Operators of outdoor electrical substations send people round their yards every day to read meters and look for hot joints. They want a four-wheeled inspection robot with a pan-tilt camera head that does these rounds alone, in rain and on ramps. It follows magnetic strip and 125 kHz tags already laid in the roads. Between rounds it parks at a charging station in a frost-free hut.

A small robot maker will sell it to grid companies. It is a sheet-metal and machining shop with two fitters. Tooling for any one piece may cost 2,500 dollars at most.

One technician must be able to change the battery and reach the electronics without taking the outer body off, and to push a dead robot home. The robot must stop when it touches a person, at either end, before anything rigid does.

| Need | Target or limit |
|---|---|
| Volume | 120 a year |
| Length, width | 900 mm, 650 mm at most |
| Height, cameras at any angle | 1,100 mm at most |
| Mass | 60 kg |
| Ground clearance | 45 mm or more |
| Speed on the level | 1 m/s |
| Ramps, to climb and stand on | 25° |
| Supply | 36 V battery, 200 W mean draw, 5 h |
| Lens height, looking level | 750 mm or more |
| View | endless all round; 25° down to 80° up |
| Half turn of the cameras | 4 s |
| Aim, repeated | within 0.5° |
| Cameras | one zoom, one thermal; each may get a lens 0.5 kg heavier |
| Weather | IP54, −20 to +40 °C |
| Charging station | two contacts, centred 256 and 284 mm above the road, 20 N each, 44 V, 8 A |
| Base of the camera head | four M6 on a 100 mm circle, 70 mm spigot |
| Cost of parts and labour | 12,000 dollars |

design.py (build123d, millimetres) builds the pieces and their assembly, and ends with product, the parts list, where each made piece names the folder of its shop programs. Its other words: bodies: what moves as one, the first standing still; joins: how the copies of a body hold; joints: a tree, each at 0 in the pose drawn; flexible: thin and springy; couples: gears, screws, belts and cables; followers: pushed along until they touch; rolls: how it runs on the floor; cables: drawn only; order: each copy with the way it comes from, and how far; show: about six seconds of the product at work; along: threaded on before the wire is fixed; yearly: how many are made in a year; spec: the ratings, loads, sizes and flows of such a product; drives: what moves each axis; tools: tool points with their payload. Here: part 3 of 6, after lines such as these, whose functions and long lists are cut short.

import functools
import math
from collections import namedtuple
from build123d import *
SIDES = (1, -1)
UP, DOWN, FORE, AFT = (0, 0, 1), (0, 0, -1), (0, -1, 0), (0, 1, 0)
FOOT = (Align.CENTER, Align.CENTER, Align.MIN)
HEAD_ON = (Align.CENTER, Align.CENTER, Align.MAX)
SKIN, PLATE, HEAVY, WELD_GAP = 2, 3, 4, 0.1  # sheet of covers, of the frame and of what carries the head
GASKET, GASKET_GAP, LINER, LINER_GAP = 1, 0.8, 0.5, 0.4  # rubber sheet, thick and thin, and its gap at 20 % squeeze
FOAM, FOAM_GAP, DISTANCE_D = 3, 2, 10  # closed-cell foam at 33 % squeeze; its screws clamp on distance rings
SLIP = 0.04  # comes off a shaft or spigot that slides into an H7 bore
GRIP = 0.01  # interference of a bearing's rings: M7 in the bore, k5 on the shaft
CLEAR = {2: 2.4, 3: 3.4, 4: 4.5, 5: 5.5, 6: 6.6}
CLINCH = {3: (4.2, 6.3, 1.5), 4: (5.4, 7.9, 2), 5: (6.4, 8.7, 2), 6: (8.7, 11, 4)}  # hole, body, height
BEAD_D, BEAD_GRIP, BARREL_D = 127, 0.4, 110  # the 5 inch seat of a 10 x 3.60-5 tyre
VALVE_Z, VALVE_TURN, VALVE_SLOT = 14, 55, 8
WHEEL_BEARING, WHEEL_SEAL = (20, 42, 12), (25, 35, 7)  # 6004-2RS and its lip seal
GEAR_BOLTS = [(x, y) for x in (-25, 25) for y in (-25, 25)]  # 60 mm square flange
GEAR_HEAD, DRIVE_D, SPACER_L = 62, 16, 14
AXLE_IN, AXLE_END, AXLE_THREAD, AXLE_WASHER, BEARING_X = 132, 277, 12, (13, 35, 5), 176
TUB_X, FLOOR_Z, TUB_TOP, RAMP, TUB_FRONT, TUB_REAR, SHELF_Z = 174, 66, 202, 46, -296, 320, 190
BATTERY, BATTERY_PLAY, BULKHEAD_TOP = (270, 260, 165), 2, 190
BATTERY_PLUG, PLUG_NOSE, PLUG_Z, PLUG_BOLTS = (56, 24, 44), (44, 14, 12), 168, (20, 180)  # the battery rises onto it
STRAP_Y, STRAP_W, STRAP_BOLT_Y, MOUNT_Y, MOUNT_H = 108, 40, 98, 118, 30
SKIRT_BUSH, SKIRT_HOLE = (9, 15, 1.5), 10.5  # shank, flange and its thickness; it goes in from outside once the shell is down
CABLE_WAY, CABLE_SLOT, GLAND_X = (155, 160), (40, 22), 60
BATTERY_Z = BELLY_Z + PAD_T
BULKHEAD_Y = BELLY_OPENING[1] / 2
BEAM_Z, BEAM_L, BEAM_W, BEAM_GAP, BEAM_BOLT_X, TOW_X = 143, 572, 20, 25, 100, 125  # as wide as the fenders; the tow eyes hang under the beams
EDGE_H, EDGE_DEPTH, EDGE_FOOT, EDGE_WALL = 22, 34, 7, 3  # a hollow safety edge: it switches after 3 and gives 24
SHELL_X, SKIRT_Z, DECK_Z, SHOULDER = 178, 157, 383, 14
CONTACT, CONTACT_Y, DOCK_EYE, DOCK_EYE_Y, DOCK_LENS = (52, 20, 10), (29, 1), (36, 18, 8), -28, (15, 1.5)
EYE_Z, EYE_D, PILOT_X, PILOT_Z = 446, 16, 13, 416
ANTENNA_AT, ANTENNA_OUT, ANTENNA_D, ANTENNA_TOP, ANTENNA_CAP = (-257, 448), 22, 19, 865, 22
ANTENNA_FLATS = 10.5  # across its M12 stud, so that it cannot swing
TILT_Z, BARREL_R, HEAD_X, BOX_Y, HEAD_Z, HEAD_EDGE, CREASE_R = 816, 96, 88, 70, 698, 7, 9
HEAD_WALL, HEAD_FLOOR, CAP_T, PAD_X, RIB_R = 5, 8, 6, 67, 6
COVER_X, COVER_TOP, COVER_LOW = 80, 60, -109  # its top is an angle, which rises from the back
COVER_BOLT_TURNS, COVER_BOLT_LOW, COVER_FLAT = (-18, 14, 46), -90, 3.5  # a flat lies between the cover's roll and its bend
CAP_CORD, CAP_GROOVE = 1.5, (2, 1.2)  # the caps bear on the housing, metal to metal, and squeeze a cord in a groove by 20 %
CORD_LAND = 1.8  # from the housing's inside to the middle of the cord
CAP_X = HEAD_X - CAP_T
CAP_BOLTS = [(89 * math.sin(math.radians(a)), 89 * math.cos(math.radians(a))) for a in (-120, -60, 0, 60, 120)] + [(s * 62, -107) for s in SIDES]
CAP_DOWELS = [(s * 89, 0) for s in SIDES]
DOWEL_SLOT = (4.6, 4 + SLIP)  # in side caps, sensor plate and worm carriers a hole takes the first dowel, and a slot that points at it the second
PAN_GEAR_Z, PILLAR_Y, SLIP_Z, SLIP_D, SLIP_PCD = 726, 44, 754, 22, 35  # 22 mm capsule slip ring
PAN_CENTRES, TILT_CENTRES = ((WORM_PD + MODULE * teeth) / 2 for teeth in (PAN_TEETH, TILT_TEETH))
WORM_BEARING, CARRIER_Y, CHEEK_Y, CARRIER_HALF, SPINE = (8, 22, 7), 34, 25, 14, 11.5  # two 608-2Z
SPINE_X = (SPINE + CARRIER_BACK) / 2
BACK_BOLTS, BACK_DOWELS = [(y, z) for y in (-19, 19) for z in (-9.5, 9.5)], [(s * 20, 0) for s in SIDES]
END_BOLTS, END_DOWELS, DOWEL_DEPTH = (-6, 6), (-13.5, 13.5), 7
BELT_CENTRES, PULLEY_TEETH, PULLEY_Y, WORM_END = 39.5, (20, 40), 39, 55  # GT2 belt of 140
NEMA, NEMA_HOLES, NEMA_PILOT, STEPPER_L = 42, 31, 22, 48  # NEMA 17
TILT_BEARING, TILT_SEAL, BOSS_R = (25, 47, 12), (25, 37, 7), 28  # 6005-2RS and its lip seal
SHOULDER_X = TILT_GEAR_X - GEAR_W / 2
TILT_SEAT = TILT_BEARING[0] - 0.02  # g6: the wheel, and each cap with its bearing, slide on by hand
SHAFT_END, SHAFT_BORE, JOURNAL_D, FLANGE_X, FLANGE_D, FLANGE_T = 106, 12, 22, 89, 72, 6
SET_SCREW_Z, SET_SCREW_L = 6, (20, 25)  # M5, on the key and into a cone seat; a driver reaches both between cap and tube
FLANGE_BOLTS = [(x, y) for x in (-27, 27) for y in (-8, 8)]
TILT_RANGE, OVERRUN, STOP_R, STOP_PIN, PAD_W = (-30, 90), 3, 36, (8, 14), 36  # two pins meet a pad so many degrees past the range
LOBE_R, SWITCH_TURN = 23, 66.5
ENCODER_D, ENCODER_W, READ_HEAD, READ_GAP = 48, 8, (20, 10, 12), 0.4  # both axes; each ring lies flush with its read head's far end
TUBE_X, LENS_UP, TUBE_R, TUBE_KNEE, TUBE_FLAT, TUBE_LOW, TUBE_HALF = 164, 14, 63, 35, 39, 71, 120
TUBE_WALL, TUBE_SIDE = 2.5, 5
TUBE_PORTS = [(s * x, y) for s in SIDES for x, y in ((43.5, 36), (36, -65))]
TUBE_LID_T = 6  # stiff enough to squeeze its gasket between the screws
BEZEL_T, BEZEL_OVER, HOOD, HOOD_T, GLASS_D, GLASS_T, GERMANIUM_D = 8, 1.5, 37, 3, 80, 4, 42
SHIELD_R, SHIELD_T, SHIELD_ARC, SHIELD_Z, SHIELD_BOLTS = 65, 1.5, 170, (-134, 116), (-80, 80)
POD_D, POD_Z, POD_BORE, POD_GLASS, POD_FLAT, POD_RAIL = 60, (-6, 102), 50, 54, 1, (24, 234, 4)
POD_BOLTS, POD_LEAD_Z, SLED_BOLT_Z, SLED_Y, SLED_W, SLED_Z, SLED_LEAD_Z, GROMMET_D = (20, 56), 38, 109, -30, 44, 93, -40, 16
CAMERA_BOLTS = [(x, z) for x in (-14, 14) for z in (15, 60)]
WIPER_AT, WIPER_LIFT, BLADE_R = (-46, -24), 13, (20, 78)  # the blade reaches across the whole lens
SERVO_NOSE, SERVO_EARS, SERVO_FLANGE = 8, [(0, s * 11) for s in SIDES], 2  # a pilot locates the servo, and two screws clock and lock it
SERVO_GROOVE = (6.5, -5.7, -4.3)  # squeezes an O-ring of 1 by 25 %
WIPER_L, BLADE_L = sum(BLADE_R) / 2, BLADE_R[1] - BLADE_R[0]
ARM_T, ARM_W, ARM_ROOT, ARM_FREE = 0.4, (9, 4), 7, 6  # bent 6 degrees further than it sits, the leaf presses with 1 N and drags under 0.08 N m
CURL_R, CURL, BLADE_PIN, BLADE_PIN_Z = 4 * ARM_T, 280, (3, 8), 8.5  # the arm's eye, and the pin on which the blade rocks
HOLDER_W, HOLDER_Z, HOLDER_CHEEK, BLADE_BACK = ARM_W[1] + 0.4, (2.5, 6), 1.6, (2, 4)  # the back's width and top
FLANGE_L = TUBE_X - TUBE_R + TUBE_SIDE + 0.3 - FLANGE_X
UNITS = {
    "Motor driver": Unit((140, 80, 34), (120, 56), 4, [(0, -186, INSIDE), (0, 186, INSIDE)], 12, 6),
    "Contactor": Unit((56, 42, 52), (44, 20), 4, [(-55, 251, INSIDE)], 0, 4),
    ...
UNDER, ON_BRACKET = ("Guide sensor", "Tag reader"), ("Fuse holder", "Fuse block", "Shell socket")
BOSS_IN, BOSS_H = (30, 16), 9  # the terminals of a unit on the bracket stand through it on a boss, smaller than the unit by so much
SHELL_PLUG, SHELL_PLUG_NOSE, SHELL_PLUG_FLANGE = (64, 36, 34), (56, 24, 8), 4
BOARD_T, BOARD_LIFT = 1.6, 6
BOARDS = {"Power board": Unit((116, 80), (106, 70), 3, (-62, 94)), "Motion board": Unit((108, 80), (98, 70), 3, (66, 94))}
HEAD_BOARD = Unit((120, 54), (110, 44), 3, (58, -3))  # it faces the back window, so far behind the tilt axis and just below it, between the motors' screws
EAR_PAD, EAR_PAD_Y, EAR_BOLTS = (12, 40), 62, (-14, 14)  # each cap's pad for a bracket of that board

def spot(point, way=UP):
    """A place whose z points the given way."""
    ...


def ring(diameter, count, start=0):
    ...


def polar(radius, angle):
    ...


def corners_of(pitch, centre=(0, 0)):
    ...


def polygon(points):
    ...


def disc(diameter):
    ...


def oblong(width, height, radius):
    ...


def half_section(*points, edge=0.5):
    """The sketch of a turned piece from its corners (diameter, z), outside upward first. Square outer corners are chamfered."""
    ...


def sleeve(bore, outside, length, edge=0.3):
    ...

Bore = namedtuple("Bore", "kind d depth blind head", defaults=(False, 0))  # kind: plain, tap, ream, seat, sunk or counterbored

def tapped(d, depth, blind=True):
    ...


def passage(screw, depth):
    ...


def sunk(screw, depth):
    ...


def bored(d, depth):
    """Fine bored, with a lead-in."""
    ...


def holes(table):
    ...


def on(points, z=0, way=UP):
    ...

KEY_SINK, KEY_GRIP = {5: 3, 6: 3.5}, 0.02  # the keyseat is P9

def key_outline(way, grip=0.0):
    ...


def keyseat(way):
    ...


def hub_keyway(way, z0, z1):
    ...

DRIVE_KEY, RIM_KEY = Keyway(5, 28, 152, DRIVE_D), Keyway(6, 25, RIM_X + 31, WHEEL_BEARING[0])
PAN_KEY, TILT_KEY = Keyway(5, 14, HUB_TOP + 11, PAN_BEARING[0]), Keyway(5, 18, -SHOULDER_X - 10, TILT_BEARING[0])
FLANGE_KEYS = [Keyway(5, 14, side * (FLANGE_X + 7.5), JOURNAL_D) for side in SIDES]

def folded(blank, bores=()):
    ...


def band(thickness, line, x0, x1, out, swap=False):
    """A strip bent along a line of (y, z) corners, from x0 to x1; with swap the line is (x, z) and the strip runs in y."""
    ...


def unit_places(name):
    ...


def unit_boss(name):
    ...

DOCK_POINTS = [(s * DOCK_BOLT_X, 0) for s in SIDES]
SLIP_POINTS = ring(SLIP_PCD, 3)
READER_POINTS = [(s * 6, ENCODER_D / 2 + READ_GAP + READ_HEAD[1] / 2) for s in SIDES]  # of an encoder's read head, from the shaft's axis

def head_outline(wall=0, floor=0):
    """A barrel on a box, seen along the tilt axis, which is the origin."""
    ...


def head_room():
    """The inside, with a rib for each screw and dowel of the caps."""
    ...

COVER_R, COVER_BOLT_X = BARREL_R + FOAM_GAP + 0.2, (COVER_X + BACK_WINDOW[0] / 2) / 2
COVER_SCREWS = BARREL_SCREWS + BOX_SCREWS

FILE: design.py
def arch_of(radius, thickness, z0, z1, first, last):
    """A rolled sheet about z, between two angles."""
    section = polygon([(radius, 0, z0), (radius + thickness, 0, z0), (radius + thickness, 0, z1), (radius, 0, z1)])
    return Solid.revolve(section.rotate(Axis.Z, first), last - first, Axis.Z)


Wrap = namedtuple("Wrap", "radius wall t bend")  # a sheet on the housing's back: its inner face on barrel and box, its thickness, and its radius in the crease
COVER_WRAP, GASKET_WRAP = Wrap(COVER_R, BOX_Y + FOAM_GAP, SKIN, CREASE_R - FOAM_GAP - SKIN), Wrap(BARREL_R, BOX_Y, FOAM, CREASE_R - FOAM)


def wrap_crease(wrap):
    """The centre of the bend, and the angle at which the roll begins."""
    reach, x = wrap.radius + wrap.t + wrap.bend, wrap.wall + wrap.t + wrap.bend
    centre = Vector(x, -math.sqrt(reach ** 2 + COVER_FLAT ** 2 - x * x))
    return centre, math.degrees(math.atan2(centre.Y, centre.X) + math.atan2(COVER_FLAT, reach))


def wrapped(wrap, hole_d):
    """Up the box, through the crease and round the barrel. Its z is the tilt axis"""
    centre, turn = wrap_crease(wrap)
    with BuildPart() as part:
        with BuildSketch():
            with BuildLine():
                ends = []
                for out in (0, wrap.t):
                    bend, roll = CenterArc(centre, wrap.bend + wrap.t - out, 180, turn), CenterArc((0, 0), wrap.radius + out, turn, COVER_TOP - turn)
                    ends.append((Line((wrap.wall + out, COVER_LOW), bend @ 0) @ 0, roll @ 1))
                    Line(bend @ 1, roll @ 0)
                for inner, outer in zip(*ends):
                    Line(inner, outer)
            make_face()
        extrude(amount=COVER_X, both=True)
        add(holes([(Bore("plain", hole_d, 6), [at * Pos(0, 0, 5) for at in COVER_SCREWS])]), mode=Mode.SUBTRACT)
    return part.part


def make_back_cover():
    return wrapped(COVER_WRAP, CLEAR[4])


def make_back_gasket():
    """Lines the cover, and comes off with it."""
    return wrapped(GASKET_WRAP, DISTANCE_D)


PAD_H, PAN_PAD_Y, TILT_PAD_Y = CAP_X - PAD_X, PAN_GEAR_Z - TILT_Z, TILT_CENTRES + SPINE_X
PAN_PAD_POINTS, TILT_PAD_POINTS = [(x, PAN_PAD_Y + y) for x, y in BACK_BOLTS], [(x, TILT_PAD_Y) for x in END_BOLTS]
PAN_DOWELS = [(x, PAN_PAD_Y + y) for x, y in BACK_DOWELS]
PAD_DOWELS, EAR_POINTS = [(x, TILT_PAD_Y) for x in END_DOWELS], [(s * EAR_PAD_Y, HEAD_BOARD.at[1] + y) for s in SIDES for y in EAR_BOLTS]
CAP_HOLES = [(sunk(4, CAP_T), on(CAP_BOLTS, CAP_T)), (Bore("ream", 4, CAP_T), on(CAP_DOWELS[:1], 0, DOWN)), (tapped(4, 10), on(PAN_PAD_POINTS + TILT_PAD_POINTS + EAR_POINTS, -PAD_H, DOWN)),
             (Bore("ream", 4, DOWEL_DEPTH + 2, True), on(PAD_DOWELS + PAN_DOWELS, -PAD_H, DOWN))]
CAP_SEATS = [(bored(TILT_BEARING[1] - GRIP, TILT_BEARING[2]), on([(0, 0)], -PAD_H, DOWN)), (bored(TILT_SEAL[1], PAD_H + CAP_T), on([(0, 0)], CAP_T))]
CAP_EDGE = 1.5


def cap_pads():
    """The bearing boss with the tilt drive's pad above it, the pan drive's pad, and those of the board's brackets"""
    boss = disc(2 * BOSS_R).fuse(oblong(PAD_W, TILT_PAD_Y + 7, 5).moved(Pos(0, (TILT_PAD_Y + 7) / 2))).clean().face()
    return [boss.fillet_2d(9, [v for v in boss.vertices() if 10 < v.Y < BOSS_R]), oblong(50, 2 * CARRIER_HALF + 1, 4).moved(Pos(0, PAN_PAD_Y)),
            *[oblong(*EAR_PAD, 5).moved(Pos(s * EAR_PAD_Y, HEAD_BOARD.at[1])) for s in SIDES]]


def cord_line(out=0.0):
    """Along the housing's wall and round each rib, so that the holes of screws and dowels lie outside the seal."""
    edges = head_room().outer_wire().offset_2d(CORD_LAND + out, Kind.INTERSECTION).order_edges()
    return Wire([Edge.make_line(last @ 1, edge @ 1) if edge.geom_type == GeomType.LINE else Edge.make_three_point_arc(last @ 1, edge @ 0.5, edge @ 1)
                 for last, edge in zip([edges[-1], *edges], edges)])


def dowel_slot(dowels):
    """Clocks a piece on the second of its two dowels, and leaves their distance free"""
    with BuildSketch(mode=Mode.PRIVATE) as slot:
        with Locations(dowels[1]):
            SlotOverall(*DOWEL_SLOT)
    return slot.face()


def make_side_cap():
    with BuildPart() as part:
        extrude(head_outline(), amount=CAP_T, dir=UP)
        chamfer(part.faces().sort_by(Axis.Z)[-1].edges(), CAP_EDGE)
        extrude(cap_pads(), amount=PAD_H, dir=DOWN)
        outer, inner = (Face(cord_line(s * CAP_GROOVE[0] / 2)) for s in SIDES)
        extrude(outer.cut(inner), amount=CAP_GROOVE[1], dir=UP, mode=Mode.SUBTRACT)
        add(holes(CAP_SEATS + CAP_HOLES), mode=Mode.SUBTRACT)
        extrude(dowel_slot(CAP_DOWELS), amount=CAP_T, dir=UP, mode=Mode.SUBTRACT)
    return part.part


def make_cap_gasket():
    line = cord_line()
    with BuildPart() as part:
        sweep(disc(CAP_CORD).moved(spot(line @ 0, line % 0)), line)
    return part.part


def board_bracket_blank():
    """An angle from a cap's pad to one end of the head board, whose underside is z = 0"""
    (_, height), (x, y), bolt = HEAD_BOARD.size, HEAD_BOARD.pitch, EAR_PAD_Y - HEAD_BOARD.at[0]
    back = -BOARD_LIFT - SKIN
    blank = band(SKIN, [(PAD_X, bolt + 7), (PAD_X, back), (x / 2 - 6, back)], -height / 2, height / 2, (1, 0, 0), swap=True)
    blank.cut(CLEAR[4], *[(PAD_X, up, bolt) for up in EAR_BOLTS])
    blank.cut(CLINCH[3][0], *[(x / 2, s * y / 2, back) for s in SIDES])
    return blank


def make_board_bracket():
    return folded(board_bracket_blank())


SHAFT_HOLES = [(Bore("plain", 14, 15, True), [spot((15, 0, 0), (1, 0, 0))])]  # the leads of cameras, lamp and wiper enter here

SHAFT_SEATS = [(Bore("sunk", 2, 2.5, True, 5), [spot((0, s * (JOURNAL_D - SLIP) / 2, s * (FLANGE_X + SET_SCREW_Z)), (0, s, 0)) for s in SIDES])]


def make_tilt_shaft():
    """Hollow, along z. At each end a flange sits against the shoulder, on a key, locked by a screw in a cone seat"""
    journal = JOURNAL_D - SLIP
    half = [(30, SHOULDER_X), (TILT_SEAT, SHOULDER_X), (TILT_SEAT, FLANGE_X - 0.5), (TILT_SEAT - 0.5, FLANGE_X), (journal, FLANGE_X), (journal, SHAFT_END), (SHAFT_BORE, SHAFT_END)]
    with BuildPart() as part:
        revolve(half_section(*[(d, -z) for d, z in half[::-1]], *half), Axis.Z)
        add([*map(keyseat, [TILT_KEY, *FLANGE_KEYS]), *holes(SHAFT_HOLES + SHAFT_SEATS)], mode=Mode.SUBTRACT)
    return part.part


TRIP_W, TRIP_HUB = PAD_X - SHOULDER_X - ENCODER_W - 0.5, 31.5
TRIP_HOLES = [(tapped(3, 8, False), [spot((0, -20, TRIP_W / 4), FORE)])]


def trip_outline():
    lobe = polygon([(0, 0), polar(19.5, 62), polar(LOBE_R, 86), polar(LOBE_R, 94), polar(19.5, 118)])
    outline = disc(40).fuse(lobe).clean().face()
    return outline.fillet_2d(4.5, [v for v in outline.vertices() if 15 < v.Y < 21])


def make_trip_ring():
    """Set against the bearing, it takes up the shaft's end play. Its lobe trips a limit switch at each end of the range, 0.7 in, and 1 at the stop"""
    with BuildPart() as part:
        extrude(trip_outline(), amount=TRIP_W / 2, dir=UP)
        Cylinder(TRIP_HUB / 2, TRIP_W, align=FOOT)
        Cylinder(TILT_BEARING[0] / 2 + 0.02, TRIP_W, align=FOOT, mode=Mode.SUBTRACT)
        add(holes(TRIP_HOLES), mode=Mode.SUBTRACT)
    return part.part


SWITCH_PLACES = [Rot(0, 0, s * SWITCH_TURN) * Pos(0, LOBE_R + 8, 0) for s in SIDES]
SWITCH_POINTS = [tuple((at * Pos(s * 4.75, 0, 0)).position)[:2] for at in SWITCH_PLACES for s in SIDES]
SENSOR_HOLES = [(tapped(2, SKIN, False), on(SWITCH_POINTS, SKIN)), (Bore("ream", 4, SKIN), on(PAD_DOWELS[:1], SKIN))]


def make_sensor_plate():
    """Carries both limit switches and the tilt encoder's read head, whose gap is set on the bench, on a gauge that takes the dowels' hole and slot"""
    with BuildPart() as part:
        with BuildSketch() as plan:
            Polygon((-42, -23), (42, -23), (42, 30), (20, TILT_PAD_Y + 7), (-20, TILT_PAD_Y + 7), (-42, 30), align=None)
            fillet(plan.vertices(), 5)
            Circle(17, mode=Mode.SUBTRACT)
            with Locations(TILT_PAD_POINTS):
                Circle(CLEAR[4] / 2, mode=Mode.SUBTRACT)
            with Locations(READER_POINTS):
                SlotCenterToCenter(1.2, CLEAR[3], rotation=90, mode=Mode.SUBTRACT)
        extrude(amount=SKIN)
        add(holes(SENSOR_HOLES), mode=Mode.SUBTRACT)
        extrude(dowel_slot(PAD_DOWELS), amount=SKIN, dir=UP, mode=Mode.SUBTRACT)
    return part.part


FLANGE_SPIGOT, FLANGE_PAD_Z = 32, TUBE_X - TUBE_R - FLANGE_X
KEY_TOP, CONE_TIP = JOURNAL_D / 2 - KEY_SINK[5] + 5, (JOURNAL_D - SLIP) / 2 - 0.375 * 5  # where the tips of the two set screws lie, from the axis
SET_SCREWS = [spot((0, 0, SET_SCREW_Z), way) for way in (FORE, (1, 0, 0))]
FLANGE_HOLES = [(sunk(4, FLANGE_PAD_Z), on(FLANGE_BOLTS, 0, DOWN)),
                *[(tapped(5, FLANGE_D / 2 - end, False), [at * Pos(0, 0, FLANGE_D / 2)]) for at, end in zip(SET_SCREWS, (KEY_TOP, JOURNAL_D / 2 - 0.5))]]


def flange_section():
    return half_section((FLANGE_D, 0), (FLANGE_D, FLANGE_PAD_Z), (FLANGE_SPIGOT - 0.1, FLANGE_PAD_Z), (FLANGE_SPIGOT - 0.1, FLANGE_L), (JOURNAL_D, FLANGE_L), (JOURNAL_D, 0), edge=0.4)


def make_tilt_flange():
    """The upper part of its face is cut back to clear the sunshield."""
    with BuildPart() as part:
        revolve(flange_section(), Axis.Z)
        with Locations((0, FLANGE_SPIGOT / 2 + 1, FLANGE_T)):
            Box(FLANGE_D, FLANGE_D, FLANGE_L, align=(Align.CENTER, Align.MIN, Align.MIN), mode=Mode.SUBTRACT)
        add([hub_keyway(FLANGE_KEYS[0], 0, FLANGE_L).rotate(Axis.Z, -90), *holes(FLANGE_HOLES)], mode=Mode.SUBTRACT)
    return part.part


# ---------------------------------------------------------------- camera tubes and pods

def tube_outline(grow=0.0):
    """A round top, upright sides, and a flat bottom between two bevels."""
    r, low = TUBE_R + grow, TUBE_LOW + grow
    bevel = math.atan2(TUBE_R - TUBE_FLAT, TUBE_LOW - TUBE_KNEE)
    knee, flat = TUBE_KNEE + grow * math.tan(bevel / 2), TUBE_FLAT + grow * math.tan(math.pi / 4 - bevel / 2)
    hull = Wire.make_polygon([(-r, 0), (-r, -knee), (-flat, -low), (flat, -low), (r, -knee), (r, 0)], close=False)
    outline = Face(Wire([*hull.edges(), Edge.make_three_point_arc((r, 0), (0, r), (-r, 0))]))
    return outline.fillet_2d(4 + grow, [v for v in outline.vertices() if v.Y < -1])


def tube_profile():
    """The extrusion: thick sides for the flange, four screw ribs, and a ridge for the sunshield"""
    ribs = [disc(10).moved(Pos(*p)) for p in TUBE_PORTS] + [oblong(9, 10, 2).moved(Pos(0, TUBE_R - 0.5))]
    sides = [oblong(10, 50, 2).moved(Pos(s * (TUBE_R - TUBE_SIDE + 5), -LENS_UP)) for s in SIDES]
    room = max(tube_outline(-TUBE_WALL).cut(*ribs, *sides).faces(), key=lambda f: f.area)
    room = room.fillet_2d(1.5, [v for v in room.vertices() if min(math.dist((v.X, v.Y), p) for p in TUBE_PORTS) < 5.01])
    with BuildSketch(mode=Mode.PRIVATE) as profile:
        with Locations((0, TUBE_R)):
            Rectangle(9, 8)
        Circle(SHIELD_R, mode=Mode.INTERSECT)
        add(tube_outline())
        add(room, mode=Mode.SUBTRACT)
    return profile.face()


TUBE_PIVOT = [(bored(FLANGE_SPIGOT, TUBE_SIDE), [spot((TUBE_R, -LENS_UP, 0), (1, 0, 0))])]
TUBE_HOLES = [(tapped(3, 10), on(TUBE_PORTS, TUBE_HALF) + on(TUBE_PORTS, -TUBE_HALF, DOWN)),
              (tapped(4, TUBE_SIDE, False), [spot((TUBE_R, y - LENS_UP, z), (1, 0, 0)) for z, y in FLANGE_BOLTS]),
              (tapped(3, 8, False), [spot((0, SHIELD_R, z), AFT) for z in SHIELD_BOLTS]),
              (passage(4, TUBE_WALL), [spot((0, -TUBE_LOW, s * SLED_BOLT_Z), FORE) for s in SIDES]), (Bore("plain", 7, TUBE_WALL), [spot((0, -TUBE_LOW, s * POD_LEAD_Z), FORE) for s in SIDES])]


def make_camera_tube():
    with BuildPart() as part:
        extrude(tube_profile(), amount=TUBE_HALF, both=True)
        add(holes(TUBE_PIVOT + TUBE_HOLES), mode=Mode.SUBTRACT)
    return part.part


def make_sunshield():
    half = SHIELD_ARC / 2
    with BuildPart() as part:
        add(arch_of(SHIELD_R, SHIELD_T, *SHIELD_Z, 90 - half, 90 + half))
        add(holes([(passage(3, 3), [spot((0, SHIELD_R + 2, z), AFT) for z in SHIELD_BOLTS])]), mode=Mode.SUBTRACT)
    return part.part


HOOD_SLOPE = math.degrees(math.atan2(HOOD, TUBE_R + BEZEL_OVER + TUBE_KNEE))
BEZEL_HOLES = [(sunk(3, BEZEL_T), on(TUBE_PORTS))]
WIPER_HOLES = [(Bore("ream", SERVO_NOSE, BEZEL_T + 1, head=SERVO_NOSE + 1), on([WIPER_AT], -BEZEL_T, DOWN)),
               (tapped(3, 5), on([(WIPER_AT[0] + x, WIPER_AT[1] + y) for x, y in SERVO_EARS], -BEZEL_T, DOWN))]
GLASS_SEAT, GLASS_OPENING = GLASS_D + 1, GLASS_D - 10


def hood_room():
    r = TUBE_R + BEZEL_OVER - HOOD_T
    return disc(2 * r).fuse(Face.make_rect(2 * r, 100).moved(Pos(0, -50))).clean().face()


def bezel(bores):
    """The front of a tube, z = 0 on its face, with a hood that is cut back from the top to the knees."""
    with BuildPart() as part:
        extrude(tube_outline(BEZEL_OVER).moved(Pos(0, 0, -BEZEL_T)), amount=BEZEL_T + HOOD, dir=UP)
        extrude(hood_room(), amount=HOOD, dir=UP, mode=Mode.SUBTRACT)
        slope = Pos(0, -TUBE_KNEE, 0) * Rot(HOOD_SLOPE, 0, 0)
        with Locations(slope):
            Box(200, 150, 60, align=(Align.CENTER, Align.MIN, Align.MIN), mode=Mode.SUBTRACT)
        with Locations((0, -TUBE_KNEE, 0)):
            Box(200, 60, 60, align=(Align.CENTER, Align.MAX, Align.MIN), mode=Mode.SUBTRACT)
        Cylinder(GLASS_SEAT / 2, GLASS_T, align=HEAD_ON, mode=Mode.SUBTRACT)
        Cylinder(GLASS_OPENING / 2, BEZEL_T, align=HEAD_ON, mode=Mode.SUBTRACT)
        add(holes(bores), mode=Mode.SUBTRACT)
    return part.part


def make_camera_bezel():
    return bezel(BEZEL_HOLES + WIPER_HOLES)


def make_thermal_bezel():
    return bezel(BEZEL_HOLES)


def make_window_ring():
    """Black; it holds the germanium window in the glass's place."""
    with BuildPart() as part:
        revolve(half_section((GLASS_D + 0.6, 0), (GLASS_D + 0.6, GLASS_T), (GERMANIUM_D + 0.4, GLASS_T), (GERMANIUM_D + 0.4, 1.5), (GERMANIUM_D - 4, 1.5), (GERMANIUM_D - 4, 0), edge=0.3), Axis.Z)
    return part.part


TUBE_LID_HOLES = [(passage(3, TUBE_LID_T), on(TUBE_PORTS, TUBE_LID_T))]


def make_tube_lid():
    with BuildPart() as part:
        extrude(tube_outline(0.5), amount=TUBE_LID_T, dir=UP)
        add(holes(TUBE_LID_HOLES), mode=Mode.SUBTRACT)
    return part.part


def make_tube_gasket():
    with BuildPart() as part:
        with BuildSketch():
            add(tube_outline())
            add(tube_outline(-3.5).cut(*[disc(10).moved(Pos(*p)) for p in TUBE_PORTS]), mode=Mode.SUBTRACT)
            with Locations(TUBE_PORTS):
                Circle(CLEAR[3] / 2, mode=Mode.SUBTRACT)
        extrude(amount=GASKET, dir=UP)
    return part.part


SLED_FOOT = TUBE_WALL - TUBE_LOW + SKIN


def sled_blank():
    """Stands on the tube's floor and holds the camera on the window's axis"""
    line = [(SLED_FOOT, 1 - TUBE_HALF), (SLED_FOOT, -SLED_Z), (SLED_Y, -SLED_Z), (SLED_Y, SLED_Z), (SLED_FOOT, SLED_Z), (SLED_FOOT, TUBE_HALF - 1)]
    blank = band(SKIN, line, -SLED_W / 2, SLED_W / 2, AFT)
    blank.cut(CLINCH[4][0], *[(0, SLED_FOOT, s * SLED_BOLT_Z) for s in SIDES])
    blank.cut(CLEAR[3], *[(x, SLED_Y, z) for x, z in CAMERA_BOLTS])
    blank.cut(GROMMET_D, (0, SLED_Y, SLED_LEAD_Z))
    return blank


def make_camera_sled():
    return folded(sled_blank())


RAIL_HOLES = [(sunk(3, POD_RAIL[2]), on([(0, -z) for z in POD_BOLTS], POD_RAIL[2]))]
POD_HOLES = [(tapped(3, 5, False), [spot((0, POD_D / 2 - POD_FLAT, z), AFT) for z in POD_BOLTS]), (Bore("plain", 7, 5), [spot((0, POD_D / 2 - POD_FLAT, POD_LEAD_Z), AFT)])]


def make_pod_rail():
    with BuildPart() as part:
        with BuildSketch():
            RectangleRounded(*POD_RAIL[:2], 5)
            with Locations((0, -POD_LEAD_Z)):
                Circle(3.5, mode=Mode.SUBTRACT)
            with Locations([(0, s * SLED_BOLT_Z) for s in SIDES]):
                Circle(CLEAR[4] / 2, mode=Mode.SUBTRACT)
        extrude(amount=POD_RAIL[2])
        add(holes(RAIL_HOLES), mode=Mode.SUBTRACT)
    return part.part


def pod_section():
    z0, z1 = POD_Z
    return half_section((0, z0), (POD_D - 4, z0), (POD_D, z0 + 2), (POD_D, z1), (POD_GLASS, z1), (POD_GLASS, z1 - 4), (POD_BORE, z1 - 4), (POD_BORE, z0 + 4), (0, z0 + 4))


def make_pod():
    with BuildPart() as part:
        revolve(pod_section(), Axis.Z)
        with Locations((0, POD_D / 2 - POD_FLAT, 0)):
            Box(POD_D, 5, 400, align=(Align.CENTER, Align.MIN, Align.CENTER), mode=Mode.SUBTRACT)
        add(holes(POD_HOLES), mode=Mode.SUBTRACT)
    return part.part


ARM_BEND, ARM_EYE = Vector(ARM_ROOT, -CURL_R), Vector(WIPER_L, BLADE_PIN_Z - WIPER_LIFT)  # the centres of the arm's bend and curl
ARM_LEAN = math.degrees(math.atan2(ARM_BEND.Y - ARM_EYE.Y, ARM_EYE.X - ARM_BEND.X))


def arm_plan(length):
    """The leaf's outline out to this length, with two flats in its hole."""
    (root, tip), neck = ARM_W, WIPER_L - 6
    with BuildSketch(mode=Mode.PRIVATE) as plan:
        Circle(5)
        Polygon((0, -root / 2), (neck, -tip / 2), (length, -tip / 2), (length, tip / 2), (neck, tip / 2), (0, root / 2), align=None)
        add(disc(4.1) & Face.make_rect(3.1, 5), mode=Mode.SUBTRACT)
    return plan.face()


def make_wiper_arm():
    """A leaf spring, bent toward the glass beside the shaft; its end is curled round the pin in the middle of the blade."""
    with BuildPart() as part:
        with BuildSketch(Plane.XZ):
            with BuildLine():
                ends = []
                for r in (CURL_R, CURL_R + ARM_T):
                    bend, eye = CenterArc(ARM_BEND, r, 90, -ARM_LEAN), CenterArc(ARM_EYE, r, 90 - ARM_LEAN, -CURL)
                    ends.append((Line((-6, r - CURL_R), bend @ 0) @ 0, eye @ 1))
                    Line(bend @ 1, eye @ 0)
                for inner, outer in zip(*ends):
                    Line(inner, outer)
            make_face()
        extrude(amount=ARM_W[0], both=True)
        extrude(arm_plan(WIPER_L + 5), amount=WIPER_LIFT, both=True, mode=Mode.INTERSECT)
    return part.part


def make_blade_holder():
    """It rocks on its pin, and so spreads the arm's force along the blade. The glass is z = 0."""
    (low, high), (back, top) = HOLDER_Z, BLADE_BACK
    with BuildPart() as part:
        with BuildSketch(Plane.XZ):
            with Locations((0, BLADE_PIN_Z)):
                Circle(3)
            Polygon((-6, low), (6, low), (3, BLADE_PIN_Z), (-3, BLADE_PIN_Z), align=None)
            with Locations((0, BLADE_PIN_Z)):
                Circle(BLADE_PIN[0] / 2 + 0.05, mode=Mode.SUBTRACT)
        extrude(amount=HOLDER_W / 2 + HOLDER_CHEEK, both=True)
        Box(BLADE_L, HOLDER_W, WIPER_LIFT, align=FOOT, mode=Mode.SUBTRACT)
        with Locations((0, 0, low)):
            Box(BLADE_L, HOLDER_W, high - low, align=FOOT)
        Box(BLADE_L, back + 0.1, top, align=FOOT, mode=Mode.SUBTRACT)
    return part.part


def blade_section():
    """A back and a thin lip, which the arm lays over on the glass."""
    back, top = BLADE_BACK
    half = [(0.2, -0.1), (0.4, 1.4), (back / 2, 2), (back / 2, top)]
    return half + [(-y, z) for y, z in half[::-1]]


def make_wiper_blade():
    with BuildPart() as part:
        with BuildSketch(Plane.YZ):
            Polygon(*blade_section(), align=None)
        extrude(amount=BLADE_L / 2, both=True)
    return part.part


# ---------------------------------------------------------------- circuit boards

def bare_board(size, points, hole_d):
    with BuildPart() as part:
        with BuildSketch():
            RectangleRounded(*size, 3)
            with Locations(points):
                Circle(hole_d / 2, mode=Mode.SUBTRACT)
        extrude(amount=BOARD_T)
    return part.part


HEAD_BOARD_POINTS = corners_of(HEAD_BOARD.pitch)


def make_power_board():
    return bare_board(BOARDS["Power board"].size, corners_of(BOARDS["Power board"].pitch), 3.2)


def make_motion_board():
    return bare_board(BOARDS["Motion board"].size, corners_of(BOARDS["Motion board"].pitch), 3.2)


def make_head_board():
    return bare_board(HEAD_BOARD.size, HEAD_BOARD_POINTS, 3.2)


# ---------------------------------------------------------------- standard parts

def turned(*points, edge=0.3):
    with BuildPart() as part:
        revolve(half_section(*points, edge=edge), Axis.Z)
    return part.part


def hexagon(flats):
    return polygon(ring(flats / math.cos(math.radians(30)), 6))


def make_screw(norm, d, length):
    cap, button = {2: 3.8, 3: 5.5, 4: 7, 5: 8.5, 6: 10}[d], 1.9 * d
    head = {"ISO4762": [(d, 0), (cap, 0), (cap, 0.9 * d), (cap - 0.2 * d, d), (0, d)],
            "ISO7380": [(d, 0), (button, 0), (button, 0.08 * d), (0.88 * button, 0.27 * d), (0.55 * button, 0.5 * d), (0.4 * button, 0.55 * d), (0, 0.55 * d)],
            "ISO10642": [(d, -0.62 * d), (2.24 * d, 0), (0, 0)], "ISO4026": [(d, 0), (0, 0)], "ISO4027": [(d, 0), (0, 0)]}[norm]
    tip, taper = (0.25, 0.375) if norm == "ISO4027" else (0.78, 0.12)
    with BuildPart() as part:
        revolve(half_section((0, -length), (tip * d, -length), (d, taper * d - length), *head, edge=0), Axis.Z)
        extrude(hexagon({"ISO4762": 0.8, "ISO4026": 0.5, "ISO4027": 0.5}.get(norm, 0.6) * d).moved(Pos(0, 0, head[-1][1])), amount=0.4 * d, dir=DOWN, mode=Mode.SUBTRACT)
    return part.part


def make_nut(d, flats, height, collar=0):
    with BuildPart() as part:
        extrude(hexagon(flats), amount=height)
        if collar:
            Cylinder(0.47 * flats, height + collar, align=FOOT)
        Cylinder(d / 2, height + collar, align=FOOT, mode=Mode.SUBTRACT)
    return part.part


def make_slotted_nut(d, outside, height):
    with BuildPart() as part:
        revolve(sleeve(d, outside, height), Axis.Z)
        with PolarLocations(outside / 2, 4):
            Box(4, 5, height, align=FOOT, mode=Mode.SUBTRACT)
    return part.part


def make_clinch_nut(d):
    shank, body, height = CLINCH[d]
    return turned((shank, -0.9), (shank, 0), (body, 0), (body, height), (d, height), (d, -0.9), edge=0)


def make_ring(bore, outside, length, edge=0):
    with BuildPart() as part:
        revolve(sleeve(bore, outside, length, edge), Axis.Z)
    return part.part


def make_pin(d, length, edge=0.4):
    return turned((0, 0), (d, 0), (d, length), (0, length), edge=edge)


def make_inner_ring(bore, outside, width):
    return make_ring(bore, round(bore + 0.32 * (outside - bore), 1), width, 0.3)


def make_outer_ring(bore, outside, width):
    """With the balls and both seals."""
    return make_ring(round(bore + 0.32 * (outside - bore), 1) + 0.6, outside, width, 0.3)


def make_lip_seal(shaft, bore, width):
    outside = bore + 0.25  # ISO 6194
    return turned((outside, 0), (outside, width), (shaft + 2, width), (shaft, width - 2), (shaft, 1), (shaft + 2, 1), (shaft + 3, width - 2), (bore - 3, width - 2), (bore - 3, 0))


def make_key(way):
    with BuildPart() as part:
        extrude(key_outline(way), amount=way.size, dir=UP)
    return part.part


def make_hex_spacer(length):
    """M4, male below and female above."""
    with BuildPart() as part:
        extrude(hexagon(7), amount=length)
        Cylinder(2, 6, align=HEAD_ON)
        with Locations((0, 0, length)):
            Cylinder(2, min(length - 1, 9), align=HEAD_ON, mode=Mode.SUBTRACT)
    return part.part


# ---------------------------------------------------------------- bought units

def tap_holes(points, d, depth):
    """Blind holes that run from z = 0 into a unit that stands on it."""
    return [Solid.make_cylinder(d / 2, depth, Plane(origin=(*p, 0))) for p in points]


MOTOR_SOCKETS, BRAKE_LEVER = [(140, 0, -69), (205, 0, -64)], (191, 14, -78)  # phases; encoder and brake; where the release wire meets its lever
TAIL_FACE, TAIL_BOLTS, ABUTMENT_X = -61, [(161, s * 14) for s in SIDES], 173  # the motor's tail flange, its two threads, and the top of the bracket on it
ADJUSTER, ADJUSTER_OUT, THIN_NUT = (22, 10), 8, (6, 10, 3)  # M6: thread and head, and how far it stands through the bracket; it sets each brake by 4 either way
SHEATH_D, SHEATH_SEAT, WIRE_D = 5, 6, 1.5


def make_gearmotor():
    """Hollow-bore bevel head, planetary stages, motor, brake and encoder, one above the other along x"""
    with BuildPart() as part:
        Box(GEAR_HEAD, GEAR_HEAD, GEAR_HEAD, align=HEAD_ON)
        chamfer(part.edges().filter_by(Axis.Z), 2)
        Cylinder(WHEEL_BEARING[1] / 2 - 0.06, BEARING_X - TUB_X + PLATE, align=FOOT)
        with Locations(Plane(origin=(GEAR_HEAD / 2, 0, -GEAR_HEAD / 2), x_dir=UP, z_dir=(1, 0, 0))):
            for d, z0, z1 in ((60, 0, 24), (57, 24, 26), (60, 26, 50), (56, 136, 166), (48, 166, 186)):
                with Locations((0, 0, z0)):
                    Cylinder(d / 2, z1 - z0, align=FOOT)
            for size, z0, z1 in ((60, 50, 64), (57, 64, 124), (60, 124, 136)):
                extrude(oblong(size, size, 7).moved(Plane(origin=(GEAR_HEAD / 2 + z0, 0, -GEAR_HEAD / 2), x_dir=UP, z_dir=(1, 0, 0)).location), amount=z1 - z0)
        with Locations(MOTOR_SOCKETS):
            Cylinder(7, 14, align=FOOT)
        with Locations(Vector(BRAKE_LEVER) - Vector(0, 0, 5)):
            Box(6, 10, 34, align=(Align.MIN, Align.CENTER, Align.MIN))
        with Locations((0, 0, 6)):
            Cylinder(16, 8, align=HEAD_ON, mode=Mode.SUBTRACT)
            Cylinder(13, 52, align=HEAD_ON, mode=Mode.SUBTRACT)
        add([h.moved(Pos(0, 0, -12)) for h in tap_holes(GEAR_BOLTS, 5, 12)], mode=Mode.SUBTRACT)
        add([h.moved(Pos(0, 0, TAIL_FACE)) for h in tap_holes(TAIL_BOLTS, 4, 8)], mode=Mode.SUBTRACT)
    return part.part


def cable_bracket_blank():
    """An angle on the motor's tail flange. It holds the sheath's adjuster under the brake's lever"""
    (x, y), face = TAIL_BOLTS[0], TAIL_FACE
    blank = band(SKIN, [(x - 7, face), (ABUTMENT_X, face), (ABUTMENT_X, BRAKE_LEVER[2] - 9)], -y - 8, y + 8, UP, swap=True)
    blank.cut(CLEAR[4], *[(*p, face) for p in TAIL_BOLTS])
    blank.cut(THIN_NUT[0] + 0.2, (ABUTMENT_X, *BRAKE_LEVER[1:]))
    return blank


def make_cable_bracket():
    return folded(cable_bracket_blank())


def make_cable_adjuster():
    """The sheath seats in its head, and the wire runs on through it"""
    (thread, head), d = ADJUSTER, THIN_NUT[0]
    seat = SHEATH_SEAT - thread - head
    return turned((9, -thread - head), (9, -thread), (d, -thread), (d, 0), (WIRE_D + 1, 0), (WIRE_D + 1, seat), (SHEATH_D + 0.2, seat), (SHEATH_D + 0.2, -thread - head))


def make_gearmotor_output():
    with BuildPart() as part:
        revolve(sleeve(DRIVE_D, 25.8, 44, 0.5), Axis.Z)
        add(hub_keyway(DRIVE_KEY, 0, 44), mode=Mode.SUBTRACT)
    return part.part


def make_tyre_valve():
    """The tube's bent valve, which points out between two spokes"""
    foot = (BARREL_D - BEAD_D) / 2 - 0.1
    with BuildPart() as part:
        revolve(half_section((0, foot), (VALVE_SLOT - 0.2, foot), (VALVE_SLOT - 0.2, 14), (0, 14)), Axis.Z)
        with Locations(spot((0, 0, 9), (1, 0, 0))):
            Cylinder(3.8, 28, align=FOOT)
            Cylinder(1.5, 28, align=FOOT, mode=Mode.SUBTRACT)
        with Locations((0, 0, 10)):
            Cylinder(1.5, 10 - foot, align=HEAD_ON, mode=Mode.SUBTRACT)
    return part.part


BATTERY_PLUG_AT, BATTERY_GRIP = Vector(0, BULKHEAD_Y - BATTERY_PLUG[1] / 2, PLUG_Z), (25, 110, 32)  # a grip's depth, width and height


def make_battery():
    """With a grip sunk into each end, and its socket in a notch at the back"""
    with BuildPart() as part:
        Box(*BATTERY, align=FOOT)
        fillet(part.edges(), 6)
        with Locations([(s * (BATTERY[0] - BATTERY_GRIP[0]) / 2, 0, BATTERY[2] - 20) for s in SIDES]):
            Box(*BATTERY_GRIP, align=HEAD_ON, mode=Mode.SUBTRACT)
        with Locations(BATTERY_PLUG_AT - Vector(0, 0, BATTERY_Z)):
            Box(BATTERY_PLUG[0] + 6, BATTERY_PLUG[1] + 6, BATTERY[2], align=FOOT, mode=Mode.SUBTRACT)
            Box(*[size + 0.4 for size in PLUG_NOSE], align=HEAD_ON, mode=Mode.SUBTRACT)
    return part.part


def make_battery_plug():
    """Its nose floats by 2 each way, and finds the socket by its bevel"""
    with BuildPart() as part:
        Box(*BATTERY_PLUG, align=FOOT)
        Box(*PLUG_NOSE, align=HEAD_ON)
        chamfer(part.faces().sort_by(Axis.Z)[0].edges(), 3)
        with Locations([spot((s * PLUG_BOLTS[0], BATTERY_PLUG[1] / 2, PLUG_BOLTS[1] - PLUG_Z), FORE) for s in SIDES]):
            Cylinder(2, 10, align=FOOT, mode=Mode.SUBTRACT)
    return part.part


RELEASE_BACK, RELEASE_STEM, SHEATH_PITCH = 34, 34, 8


def make_brake_release():
    """Pulled and turned, it draws four Bowden cables, whose sheaths seat in its back, and opens the stop loop"""
    with BuildPart() as part:
        revolve(half_section((0, -RELEASE_BACK), (21, -RELEASE_BACK), (21, -12), (22, -12), (22, 0), (30, 0), (30, 4), (10, 4), (10, RELEASE_STEM), (0, RELEASE_STEM)), Axis.Z)
        with Locations(spot((0, 0, RELEASE_STEM), (1, 0, 0))):
            Cylinder(6, 50)
        with Locations((0, 0, -RELEASE_BACK)), GridLocations(SHEATH_PITCH, SHEATH_PITCH, 2, 2):
            Cylinder(SHEATH_D / 2 + 0.1, SHEATH_SEAT, align=FOOT, mode=Mode.SUBTRACT)
    return part.part


def make_skirt_bush():
    (shank, flange, thickness), length = SKIRT_BUSH, SHELL_X - TUB_X
    return turned((shank, 0), (shank, length), (flange, length), (flange, length + thickness), (5.3, length + thickness), (5.3, 0))


def make_rubber_mount():
    return turned((0, -8), (5, -8), (5, 0), (20, 0), (20, 2), (17, MOUNT_H / 2), (20, MOUNT_H - 2), (20, MOUNT_H), (5, MOUNT_H), (5, MOUNT_H - 8), (0, MOUNT_H - 8))


def socket_point(name, column, row):
    """The floor of a socket in a unit's top: its column from -x, in the front row (-1) or the rear (1)."""
    (length, width, height), count = UNITS[name].size, UNITS[name].sockets
    return Vector((column - (count - 1) / 2) * (length - 6) / count, row * (width / 2 - 7) * (width > 40), height - 3)


def make_unit(name):
    """A cased unit with cooling fins along its top and one or two rows of sockets."""
    (length, width, height), pitch, thread, _, fins, sockets = UNITS[name]
    with BuildPart() as part:
        extrude(oblong(length, width, 3), amount=height)
        if fins:
            with Locations((0, 0, height)), GridLocations((length - 6) / fins, 1, fins, 1):
                Box((length - 6) / fins - 2.5, width - 30, 12, mode=Mode.SUBTRACT)
        if sockets:
            with Locations([socket_point(name, column, row) for column in range(sockets) for row in SIDES[:1 + (width > 40)]]):
                Box(10, 8, 3, align=FOOT, mode=Mode.SUBTRACT)
        if name in ON_BRACKET:
            extrude(oblong(*unit_boss(name), 2), amount=BOSS_H, dir=DOWN)
        add(tap_holes(corners_of(pitch), thread, 10), mode=Mode.SUBTRACT)
    return part.part


SOCKET_TOP, PLUG_POINTS = UNITS["Shell socket"].size[2], [(s * UNITS["Shell socket"].pitch[0] / 2, 0) for s in SIDES]


def plug_nose(grow=0.0):
    """One corner is cut off as a key."""
    outline = Face.make_rect(SHELL_PLUG_NOSE[0] + grow, SHELL_PLUG_NOSE[1] + grow)
    return outline.chamfer_2d(6, 6, outline.vertices()[:1])


def make_shell_socket():
    with BuildPart() as part:
        add(make_unit("Shell socket"))
        extrude(plug_nose(0.4).moved(Pos(0, 0, SOCKET_TOP)), amount=SHELL_PLUG_NOSE[2] + 0.4, dir=DOWN, mode=Mode.SUBTRACT)
        add([h.moved(Pos(0, 0, SOCKET_TOP - 8)) for h in tap_holes(PLUG_POINTS, 4, 8)], mode=Mode.SUBTRACT)
    return part.part


def make_shell_plug():
    """All the shell's leads end in it"""
    with BuildPart() as part:
        extrude(oblong(*SHELL_PLUG[:2], 3), amount=SHELL_PLUG[2])
        extrude(oblong(UNITS["Shell socket"].size[0], SHELL_PLUG[1], 3), amount=SHELL_PLUG_FLANGE)
        extrude(plug_nose(), amount=SHELL_PLUG_NOSE[2], dir=DOWN)
        add(tap_holes(PLUG_POINTS, CLEAR[4], SHELL_PLUG_FLANGE), mode=Mode.SUBTRACT)
    return part.part


def make_safety_edge():
    """A hollow rubber profile with closed ends; its contact strip lies under the round tip"""
    straight = EDGE_DEPTH - EDGE_H / 2
    with BuildPart() as part:
        for wall, foot, mode in ((0, 0, Mode.ADD), (EDGE_WALL, EDGE_FOOT, Mode.SUBTRACT)):
            with BuildSketch(Plane.YZ):
                with Locations((0, straight)):
                    Circle(EDGE_H / 2 - wall)
                    Rectangle(EDGE_H - 2 * wall, straight - foot, align=(Align.CENTER, Align.MAX))
            extrude(amount=BEAM_L / 2 - wall, both=True, mode=mode)
    return part.part


def make_eye_bolt():
    with BuildPart() as part:
        revolve(half_section((0, -12), (6, -12), (6, 0), (14, 0), (12, 6), (0, 6)), Axis.Z)
        with Locations((0, 0, 18.5)):
            Torus(13.5, 3, rotation=(90, 0, 0))
    return part.part


def make_gland():
    with BuildPart() as part:
        revolve(half_section((12, -8), (12, 5.5), (16.7, 5.5), (16.7, 17), (12, 22), (5, 22), (5, -8)), Axis.Z)
        extrude(hexagon(15).cut(disc(5)), amount=3.5)
    return part.part


def make_grommet():
    d, lip = GROMMET_D + 0.4, GROMMET_D + 3
    return turned((d, -SKIN - 2), (lip, -SKIN - 0.5), (lip, -SKIN), (d, -SKIN), (d, 0), (lip, 0), (lip, 1.5), (10, 1.5), (10, -SKIN - 2))


def make_slot_grommet():
    with BuildPart() as part:
        for grow, z, thickness in ((0.4, 0, SKIN), (3, -1.5, 1.5), (3, SKIN, 1.5)):
            with BuildSketch(Plane.XY.offset(z)):
                SlotOverall(*[size + grow for size in CABLE_SLOT], rotation=90)
                SlotOverall(*[size - 4 for size in CABLE_SLOT], rotation=90, mode=Mode.SUBTRACT)
            extrude(amount=thickness)
    return part.part


def make_o_ring(bore, cord):
    with BuildPart() as part:
        Torus((bore + cord) / 2, cord / 2)
    return part.part


def make_dome_lamp():
    with BuildPart() as part:
        with BuildSketch(Plane.XZ):
            with BuildLine():
                Polyline((0, 22), (0, -14), (11, -14), (11, 0), (23, 0), (23, 5), (21, 5))
                ThreePointArc((21, 5), (13.5, 17.5), (0, 22))
            make_face()
        revolve(axis=Axis.Z)
    return part.part


def make_stop_button():
    return turned((0, -40), (21, -40), (21, -12), (22, -12), (22, 0), (30, 0), (30, 6), (20, 6), (20, 16), (40, 16), (40, 24), (30, 29), (0, 30))


def make_main_switch():
    with BuildPart() as part:
        revolve(half_section((0, -40), (21, -40), (21, -12), (22, -12), (22, 0), (36, 0), (34, 8), (0, 8)), Axis.Z)
        Box(7, 30, 20, align=FOOT)
    return part.part

def make_head_socket():
    return turned((0, -14), (22, -14), (22, 0), (30, 0), (30, 3), (22, 3), (22, 14), (0, 14))


def make_head_plug():
    return turned((29, 0), (29, 14), (24, 14), (24, 30), (14, 40), (0, 40), (0, 10), (22, 10), (22, 0))


def make_antenna():
    with BuildPart() as part:
        revolve(half_section((0, -10), (12, -10), (12, 0), (20, 0), (20, 3), (14, 3), (14, ANTENNA_OUT), (0, ANTENNA_OUT)), Axis.Z)
        with Locations([(0, s * (ANTENNA_FLATS / 2 + 1), 0) for s in SIDES]):
            Box(12, 2, 10, align=HEAD_ON, mode=Mode.SUBTRACT)
        top = ANTENNA_TOP - ANTENNA_AT[1]
        rod = half_section((0, -9), (20, -9), (20, 24), (ANTENNA_D, 24), (ANTENNA_D, top - ANTENNA_CAP), (20, top - ANTENNA_CAP), (20, top - 4), (ANTENNA_D - 6, top), (0, top))
        add(Solid.revolve(rod, 360, Axis.Z).moved(Pos(0, 0, ANTENNA_OUT) * Rot(0, 90, 0)))
    return part.part


def make_panel_camera():
    return turned((0, -14), (12, -14), (12, 0), (EYE_D, 0), (EYE_D, 2), (11, 4), (8, 4), (8, 3), (0, 3))


def make_pilot_lamp():
    with BuildPart() as part:
        revolve(half_section((0, 0), (5.8, 0), (5.8, 1), (5, 1), (5, 6.1), (3.5, 7.9), (0, 8.6), edge=0), Axis.Z)
        Box(3, 0.5, 4, align=HEAD_ON)
    return part.part


def make_dock_sensor():
    with BuildPart() as part:
        extrude(oblong(*DOCK_EYE[:2], 3.5), amount=DOCK_EYE[2])
        with Locations((0, 0, DOCK_EYE[2])):
            Cylinder(DOCK_LENS[0] / 2, DOCK_LENS[1], align=FOOT)
        fillet(part.faces().sort_by(Axis.Z)[-1].edges(), DOCK_LENS[1] - 0.1)
        add(tap_holes(DOCK_POINTS, 3, 6), mode=Mode.SUBTRACT)
    return part.part


def make_slip_ring():
    """The case, which turns with the head."""
    with BuildPart() as part:
        revolve(half_section((SLIP_D, -26), (SLIP_D, 0), (44, 0), (44, 4), (SLIP_D, 4), (SLIP_D, 8), (0, 8), (0, -20), (8.2, -20), (8.2, -26)), Axis.Z)
        add(tap_holes(SLIP_POINTS, CLEAR[3], 4), mode=Mode.SUBTRACT)
    return part.part


def make_slip_ring_core():
    return turned((0, -41), (8, -41), (8, -20.2), (0, -20.2))


def make_read_head():
    with BuildPart() as part:
        Box(*READ_HEAD, align=FOOT)
        add(tap_holes([(x, 0) for x, _ in READER_POINTS], 3, 7), mode=Mode.SUBTRACT)
    return part.part


PLUNGER, PLUNGER_TRAVEL = spot((0, -5, 3.2), FORE), 1.5


def make_switch_plunger():
    return turned((0, -3), (4, -3), (4, -2), (3, -2), (3, 3), (2.2, 3.7), (0, 4), edge=0)


def make_limit_switch():
    with BuildPart() as part:
        Box(20, 10, 6.4, align=FOOT)
        with Locations(PLUNGER):
            Cylinder(1.55, 2, align=HEAD_ON, mode=Mode.SUBTRACT)
        with Locations(PLUNGER * Pos(0, 0, -2)):
            Cylinder(2.1, 1 + PLUNGER_TRAVEL, align=HEAD_ON, mode=Mode.SUBTRACT)
        add(tap_holes([(s * 4.75, 0) for s in SIDES], 2.5, 6.4), mode=Mode.SUBTRACT)
    return part.part


NEMA_POINTS = corners_of((NEMA_HOLES, NEMA_HOLES))


def make_stepper():
    with BuildPart() as part:
        Box(NEMA, NEMA, STEPPER_L, align=HEAD_ON)
        chamfer(part.edges().filter_by(Axis.Z), 4)
        Cylinder(NEMA_PILOT / 2, 2, align=FOOT)
        with Locations((0, 0, 2)):
            Cylinder(2.6, 8, align=HEAD_ON, mode=Mode.SUBTRACT)
        with Locations((0, 0, -6)):
            Cylinder(13.2, STEPPER_L - 12, align=HEAD_ON, mode=Mode.SUBTRACT)
        add([h.moved(Pos(0, 0, -4.5)) for h in tap_holes(NEMA_POINTS, 3, 4.5)], mode=Mode.SUBTRACT)
    return part.part


def make_stepper_rotor():
    with BuildPart() as part:
        revolve(half_section((0, 6.2 - STEPPER_L), (26, 6.2 - STEPPER_L), (26, -6.2), (5, -6.2), (5, 22), (0, 22)), Axis.Z)
        with Locations((2, 0, 4)):
            Box(2, 6, 20, align=(Align.MIN, Align.CENTER, Align.MIN), mode=Mode.SUBTRACT)
    return part.part


def pulley_diameter(teeth):
    return 2 * teeth / math.pi - 0.5


PULLEY_HUBS = (16, 20)


def make_pulley(teeth, bore, hub):
    """GT2 for a 6 mm belt, with an M3 set screw on +x."""
    outside = pulley_diameter(teeth)
    with BuildPart() as part:
        with BuildSketch(Plane.XY.offset(8)):
            Circle(outside / 2)
            with PolarLocations(outside / 2 - 0.2, teeth):
                Circle(0.55, mode=Mode.SUBTRACT)
        extrude(amount=7)
        Cylinder(hub / 2, 7, align=FOOT)
        with Locations((0, 0, 7), (0, 0, 15)):
            Cylinder(outside / 2 + 1.5, 1, align=FOOT)
        Cylinder(bore / 2, 16, align=FOOT, mode=Mode.SUBTRACT)
        with Locations(spot((0, 0, 3.5), (1, 0, 0))):
            Cylinder(1.5, hub, align=FOOT, mode=Mode.SUBTRACT)
    return part.part


def belt_outline(grow):
    small, large = (pulley_diameter(teeth) / 2 + grow for teeth in PULLEY_TEETH)
    lean = math.degrees(math.asin((large - small) / BELT_CENTRES))
    a, b, c, d = (Vector(polar(r, turn)) + Vector(0, y) for r, y, turn in ((large, 0, -lean), (large, 0, 180 + lean), (small, -BELT_CENTRES, 180 + lean), (small, -BELT_CENTRES, -lean)))
    return Face(Wire([Edge.make_three_point_arc(a, (0, large), b), Edge.make_line(b, c), Edge.make_three_point_arc(c, (0, -BELT_CENTRES - small), d), Edge.make_line(d, a)]))


def make_belt():
    with BuildPart() as part:
        extrude(belt_outline(0.75).cut(belt_outline(0)), amount=6, dir=UP)
    return part.part


def make_camera(width, back, front, lens):
    """A camera block on the line of sight, with its lens just behind the window"""
    with BuildPart() as part:
        extrude(oblong(width, -2 * SLED_Y, 4).moved(Pos(0, 0, back)), amount=front - back)
        with Locations((0, 0, front)):
            Cylinder(lens / 2, TUBE_HALF - 2 - front, align=FOOT)
        with Locations((0, 0, TUBE_HALF - 2)):
            Cone(lens / 2 - 9, lens / 2 - 3, 4, align=HEAD_ON, mode=Mode.SUBTRACT)
        with Locations([spot((x, SLED_Y, z), AFT) for x, z in CAMERA_BOLTS]):
            Cylinder(1.5, 8, align=FOOT, mode=Mode.SUBTRACT)
    return part.part


def make_lamp():
    with BuildPart() as part:
        Cylinder(POD_BORE / 2 - 0.05, 30, align=HEAD_ON)
        with Locations([(0, 0), *ring(31, 6)]):
            Cone(2.5, 7, 8, align=HEAD_ON, mode=Mode.SUBTRACT)
    return part.part


def make_microphone():
    return turned((0, -26), (30, -26), (30, 0), (POD_GLASS - 0.2, 0), (POD_GLASS - 0.2, 3), (24, 3), (22, 0.5), (16, 0.5), (14, 2.5), (0, 3))


def make_wiper_servo():
    """Its zero is set to the two ears of its flange"""
    nose, (root, z0, z1), ear = SERVO_NOSE - SLIP, SERVO_GROOVE, SERVO_EARS[0][1]
    with BuildPart() as part:
        with BuildSketch(Plane.XY.offset(-BEZEL_T)):
            SlotCenterToCenter(2 * ear, 8, rotation=90)
            Circle(5, mode=Mode.SUBTRACT)
            with Locations(SERVO_EARS):
                Circle(3.2 / 2, mode=Mode.SUBTRACT)
        extrude(amount=-SERVO_FLANGE)
        revolve(half_section((0, -48), (14, -48), (14, -BEZEL_T), (nose, -BEZEL_T), (nose, z0), (root, z0), (root, z1), (nose, z1), (nose, 0), (4.1, 0), (4.1, -20), (0, -20), edge=0.3), Axis.Z)
    return part.part


def make_wiper_shaft():
    with BuildPart() as part:
        revolve(half_section((0, -19.8), (4, -19.8), (4, WIPER_LIFT + ARM_T - 0.1), (3, WIPER_LIFT + ARM_T - 0.1), (3, WIPER_LIFT + 5), (0, WIPER_LIFT + 5), edge=0), Axis.Z)
        with Locations([(s * 2.5, 0, WIPER_LIFT) for s in SIDES]):
            Box(2, 5, ARM_T - 0.1, align=FOOT, mode=Mode.SUBTRACT)
    return part.part


# ---------------------------------------------------------------- where each copy stands

def along(places, *heights):
    return [at * Pos(0, 0, z) for at in places for z in heights]


def flank(side, x, z, thickness=SKIN):
    """For a flat piece that lies against the robot's side from x outward; its own x runs aft."""
    return Location(Plane(origin=(side * x - thickness * (side < 0), 0, z), x_dir=AFT, z_dir=(1, 0, 0)))


def unit_screws(names, thread, sheet):
    return [at * p for name in names if UNITS[name].thread == thread for at in unit_places(name) for p in on(corners_of(UNITS[name].pitch), -sheet, DOWN)]


def worm_turn(teeth, angle):
    """Brings the worm's groove to the wheel's tooth, when the wheel stands at that angle to the carrier."""
    return Rot(0, 0, -teeth * angle % 360)


HERE = [Location()]
